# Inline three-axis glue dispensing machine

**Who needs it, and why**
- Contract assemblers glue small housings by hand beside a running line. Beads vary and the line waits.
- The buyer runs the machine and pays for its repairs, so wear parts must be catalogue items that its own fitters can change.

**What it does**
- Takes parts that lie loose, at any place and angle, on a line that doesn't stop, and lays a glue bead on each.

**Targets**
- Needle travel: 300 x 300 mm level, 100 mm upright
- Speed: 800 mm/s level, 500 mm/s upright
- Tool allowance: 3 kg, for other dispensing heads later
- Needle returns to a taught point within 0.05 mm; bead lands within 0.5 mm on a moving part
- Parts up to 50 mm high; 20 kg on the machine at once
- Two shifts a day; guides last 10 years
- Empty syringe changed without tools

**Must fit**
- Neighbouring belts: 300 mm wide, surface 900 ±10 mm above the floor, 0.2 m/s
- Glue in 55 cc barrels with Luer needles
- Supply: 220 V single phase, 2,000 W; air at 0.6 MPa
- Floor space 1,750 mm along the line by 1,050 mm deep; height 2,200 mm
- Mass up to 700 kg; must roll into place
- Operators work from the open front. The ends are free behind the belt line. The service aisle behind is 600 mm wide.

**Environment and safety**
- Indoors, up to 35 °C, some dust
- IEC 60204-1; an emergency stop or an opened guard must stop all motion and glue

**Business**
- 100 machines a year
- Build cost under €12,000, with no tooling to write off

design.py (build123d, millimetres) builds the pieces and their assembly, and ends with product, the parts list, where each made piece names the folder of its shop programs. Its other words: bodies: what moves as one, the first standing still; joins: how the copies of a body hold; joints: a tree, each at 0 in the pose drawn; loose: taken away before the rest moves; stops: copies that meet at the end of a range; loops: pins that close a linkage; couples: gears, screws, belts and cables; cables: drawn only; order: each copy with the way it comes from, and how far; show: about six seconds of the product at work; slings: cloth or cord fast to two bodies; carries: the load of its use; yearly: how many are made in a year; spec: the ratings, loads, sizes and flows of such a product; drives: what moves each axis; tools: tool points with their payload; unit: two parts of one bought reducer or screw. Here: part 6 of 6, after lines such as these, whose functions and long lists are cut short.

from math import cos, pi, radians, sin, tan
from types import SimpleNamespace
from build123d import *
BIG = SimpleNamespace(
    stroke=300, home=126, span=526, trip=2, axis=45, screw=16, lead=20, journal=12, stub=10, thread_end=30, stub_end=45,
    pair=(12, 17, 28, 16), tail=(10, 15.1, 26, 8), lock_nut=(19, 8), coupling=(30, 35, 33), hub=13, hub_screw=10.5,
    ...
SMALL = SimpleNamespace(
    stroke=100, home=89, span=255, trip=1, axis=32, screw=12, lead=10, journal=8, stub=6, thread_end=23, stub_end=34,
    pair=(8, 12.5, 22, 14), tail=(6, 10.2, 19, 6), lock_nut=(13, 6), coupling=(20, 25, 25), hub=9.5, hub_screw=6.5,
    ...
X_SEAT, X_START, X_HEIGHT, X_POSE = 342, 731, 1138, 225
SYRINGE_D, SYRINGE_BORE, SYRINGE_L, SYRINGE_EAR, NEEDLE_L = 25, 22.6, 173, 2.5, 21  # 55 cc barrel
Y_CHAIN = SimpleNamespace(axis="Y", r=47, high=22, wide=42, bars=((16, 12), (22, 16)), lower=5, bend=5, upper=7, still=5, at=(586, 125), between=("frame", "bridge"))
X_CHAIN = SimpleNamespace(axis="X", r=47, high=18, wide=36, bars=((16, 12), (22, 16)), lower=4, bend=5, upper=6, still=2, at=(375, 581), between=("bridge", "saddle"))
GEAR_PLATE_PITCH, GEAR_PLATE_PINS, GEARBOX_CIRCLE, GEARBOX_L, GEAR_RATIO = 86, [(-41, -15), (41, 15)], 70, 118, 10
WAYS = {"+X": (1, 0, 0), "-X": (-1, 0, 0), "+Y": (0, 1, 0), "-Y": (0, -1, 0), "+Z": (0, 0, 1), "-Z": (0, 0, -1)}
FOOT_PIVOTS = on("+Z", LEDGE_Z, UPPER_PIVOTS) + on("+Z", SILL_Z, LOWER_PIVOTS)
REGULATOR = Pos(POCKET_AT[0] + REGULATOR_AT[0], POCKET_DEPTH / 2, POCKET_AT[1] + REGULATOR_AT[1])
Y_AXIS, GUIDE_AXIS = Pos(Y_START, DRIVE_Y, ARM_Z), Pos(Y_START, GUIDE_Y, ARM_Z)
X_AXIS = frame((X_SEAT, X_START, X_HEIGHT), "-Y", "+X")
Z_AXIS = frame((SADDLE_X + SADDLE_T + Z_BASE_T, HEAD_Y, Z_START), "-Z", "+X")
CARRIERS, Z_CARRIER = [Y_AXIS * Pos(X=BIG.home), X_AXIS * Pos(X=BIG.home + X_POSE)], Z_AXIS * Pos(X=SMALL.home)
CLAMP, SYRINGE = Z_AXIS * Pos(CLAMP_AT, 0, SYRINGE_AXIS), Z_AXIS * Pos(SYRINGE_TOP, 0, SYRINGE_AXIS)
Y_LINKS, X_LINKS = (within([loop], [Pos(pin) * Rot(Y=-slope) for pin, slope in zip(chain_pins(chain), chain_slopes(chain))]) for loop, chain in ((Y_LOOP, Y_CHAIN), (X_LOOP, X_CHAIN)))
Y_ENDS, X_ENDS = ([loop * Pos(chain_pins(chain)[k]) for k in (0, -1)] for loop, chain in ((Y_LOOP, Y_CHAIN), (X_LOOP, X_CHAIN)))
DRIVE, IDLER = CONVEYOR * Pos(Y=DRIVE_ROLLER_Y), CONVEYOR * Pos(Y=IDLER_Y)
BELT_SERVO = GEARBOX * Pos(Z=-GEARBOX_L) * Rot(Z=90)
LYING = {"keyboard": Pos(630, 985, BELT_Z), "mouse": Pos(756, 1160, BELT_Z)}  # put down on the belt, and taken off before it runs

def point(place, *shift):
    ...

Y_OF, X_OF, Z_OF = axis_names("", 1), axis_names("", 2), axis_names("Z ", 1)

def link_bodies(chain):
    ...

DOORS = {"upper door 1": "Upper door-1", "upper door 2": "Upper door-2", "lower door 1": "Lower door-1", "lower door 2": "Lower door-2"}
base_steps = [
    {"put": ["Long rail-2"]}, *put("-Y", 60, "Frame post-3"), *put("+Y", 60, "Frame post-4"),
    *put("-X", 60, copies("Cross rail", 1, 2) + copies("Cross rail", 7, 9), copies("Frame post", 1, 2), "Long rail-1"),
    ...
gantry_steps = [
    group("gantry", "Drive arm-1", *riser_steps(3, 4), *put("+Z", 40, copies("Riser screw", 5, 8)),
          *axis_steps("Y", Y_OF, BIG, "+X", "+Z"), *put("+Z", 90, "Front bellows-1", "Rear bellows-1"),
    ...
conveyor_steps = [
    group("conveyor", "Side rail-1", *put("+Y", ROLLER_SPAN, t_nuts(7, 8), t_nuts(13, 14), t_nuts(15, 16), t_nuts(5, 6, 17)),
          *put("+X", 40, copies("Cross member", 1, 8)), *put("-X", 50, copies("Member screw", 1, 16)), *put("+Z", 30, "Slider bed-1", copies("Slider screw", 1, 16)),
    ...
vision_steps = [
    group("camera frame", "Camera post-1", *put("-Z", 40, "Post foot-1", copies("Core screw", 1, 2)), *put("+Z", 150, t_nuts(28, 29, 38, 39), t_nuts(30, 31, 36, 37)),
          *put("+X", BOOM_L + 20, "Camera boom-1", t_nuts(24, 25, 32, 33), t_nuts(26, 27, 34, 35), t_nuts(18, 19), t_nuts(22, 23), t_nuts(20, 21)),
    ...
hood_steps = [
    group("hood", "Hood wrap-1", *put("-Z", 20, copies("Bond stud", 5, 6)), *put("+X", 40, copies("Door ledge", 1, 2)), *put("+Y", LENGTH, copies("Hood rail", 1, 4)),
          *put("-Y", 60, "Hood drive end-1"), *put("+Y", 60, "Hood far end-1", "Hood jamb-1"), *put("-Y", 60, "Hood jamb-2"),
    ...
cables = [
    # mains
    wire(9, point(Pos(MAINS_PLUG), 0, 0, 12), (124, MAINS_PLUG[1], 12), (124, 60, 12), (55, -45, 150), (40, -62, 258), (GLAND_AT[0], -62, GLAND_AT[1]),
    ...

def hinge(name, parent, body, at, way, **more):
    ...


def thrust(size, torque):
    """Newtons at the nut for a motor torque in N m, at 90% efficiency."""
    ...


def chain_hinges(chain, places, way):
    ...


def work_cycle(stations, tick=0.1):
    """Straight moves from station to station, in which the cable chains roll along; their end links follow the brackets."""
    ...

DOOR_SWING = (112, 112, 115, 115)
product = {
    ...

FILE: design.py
    "joints": [
        {"name": "Y", "type": "slide", "on": "frame", "moves": "bridge", "at": point(CARRIERS[0]), "axis": WAYS["+X"], "range": [0, BIG.stroke]},
        {"name": "X", "type": "slide", "on": "bridge", "moves": "saddle", "at": point(CARRIERS[1]), "axis": WAYS["+Y"], "range": [X_POSE - BIG.stroke, X_POSE]},
        {"name": "Z", "type": "slide", "on": "saddle", "moves": "head", "at": point(Z_CARRIER), "axis": WAYS["+Z"], "range": [-SMALL.stroke, 0]},
        hinge("Y screw", "frame", "Y screw", point(Y_AXIS, 0, 0, BIG.axis), "+X"),
        hinge("X screw", "bridge", "X screw", point(X_AXIS, 0, 0, BIG.axis), "+Y"),
        hinge("Z screw", "saddle", "Z screw", point(Z_AXIS, 0, 0, SMALL.axis), "+Z"),
        hinge("belt", "frame", "drive roller", point(DRIVE), "+X"),
        hinge("idler", "frame", "idler roller", point(IDLER), "+X"),
        hinge("belt rotor", "frame", "belt rotor", point(BELT_SERVO), "+X"),
        *(hinge(body, "frame", body, point(pivot), way, range=[0, swing]) for body, pivot, way, swing in zip(DOORS, FOOT_PIVOTS, ("+Z", "-Z") * 2, DOOR_SWING)),
        *chain_hinges(Y_CHAIN, Y_LINKS, "-Y"), *chain_hinges(X_CHAIN, X_LINKS, "+X"),
        *({"name": body, "type": "slide", "on": "frame", "moves": body, "at": point(place), "axis": WAYS["+Z"], "range": [0, 60], "loose": True} for body, place in LYING.items()),
    ],
    "loops": [{"between": [link_bodies(chain)[-1], chain.between[1]], "at": point(ends[1]), "axis": WAYS[axis]} for chain, ends, axis in ((Y_CHAIN, Y_ENDS, "+Y"), (X_CHAIN, X_ENDS, "+X"))],
    # A shut door is held by its catch's magnet; the driven slides meet their bumpers only beyond the limit sensors
    "stops": [{"joint": body, "at": 0, "between": [f"Door strike-{k}", f"Door catch-{k}"]} for k, body in enumerate(DOORS, 1)],
    "couples": [
        *({"follows": f"{axis} screw", "drive": axis, "ratio": -360 / size.lead, "between": of("ball screw") + of("ball nut"), "unit": True}
          for axis, of, size in (("Y", Y_OF, BIG), ("X", X_OF, BIG), ("Z", Z_OF, SMALL))),
        {"follows": "belt rotor", "drive": "belt", "ratio": GEAR_RATIO, "between": ["Gearbox input-1", "Gearbox output-1"], "unit": True},
        {"follows": "idler", "drive": "belt", "between": ["Idler roller-1", "Drive roller-1"], "belt": "Belt-1"},
    ],
    "slings": [["Front bellows-1", "frame", "bridge"], ["Rear bellows-1", "frame", "bridge"]],
    "drives": [
        {"joint": "Y", "by": ["Servo stator-1", "Servo rotor-1"], "rated": thrust(BIG, 1.27), "peak": thrust(BIG, 3.8), "speed": 800},
        {"joint": "X", "by": ["Servo stator-2", "Servo rotor-2"], "rated": thrust(BIG, 1.27), "peak": thrust(BIG, 3.8), "speed": 800},
        {"joint": "Z", "by": ["Z servo stator-1", "Z servo rotor-1"], "rated": thrust(SMALL, 0.32), "peak": thrust(SMALL, 0.95), "speed": 500, "brake": True},
        {"joint": "belt", "by": ["Belt servo stator-1", "Belt servo rotor-1"], "rated": 22, "peak": 50, "speed": 370},
    ],
    "tools": [{"on": "Needle-1", "at": point(SYRINGE, SYRINGE_L + NEEDLE_L, 0, 0), "payload_kg": 3}],
    "cables": cables,
    "order": [*base_steps, *gantry_steps, *conveyor_steps, *vision_steps, *hood_steps],
    "show": work_cycle([(1.2, 250, 220, 0, 130), (0.5, 250, 190, -95, 185), (0.8, 70, 142, -95, 274), (0.6, 70, 6, -95, 340),
                        (0.8, 250, -42, -95, 429), (0.6, 250, 22, -95, 495), (0.5, 250, -8, 0, 550), (1.2, 0, 0, 0, 680)]),
    "carries": [{"on": ["Slider bed-1"], "newtons": 200}],
    # The flow is the filter-regulator's; from there hoses lead through glue regulator and glue valve to the syringe
    "spec": {"size": [900, 1600, None], "grams": 700000, "volts": 220, "watts": 2000,
             "flows": [{"of": "air", "bar": 6, "in": point(REGULATOR, -95, -16, 0), "out": point(REGULATOR, 30, 0, 0), "bore": 4}]},
}
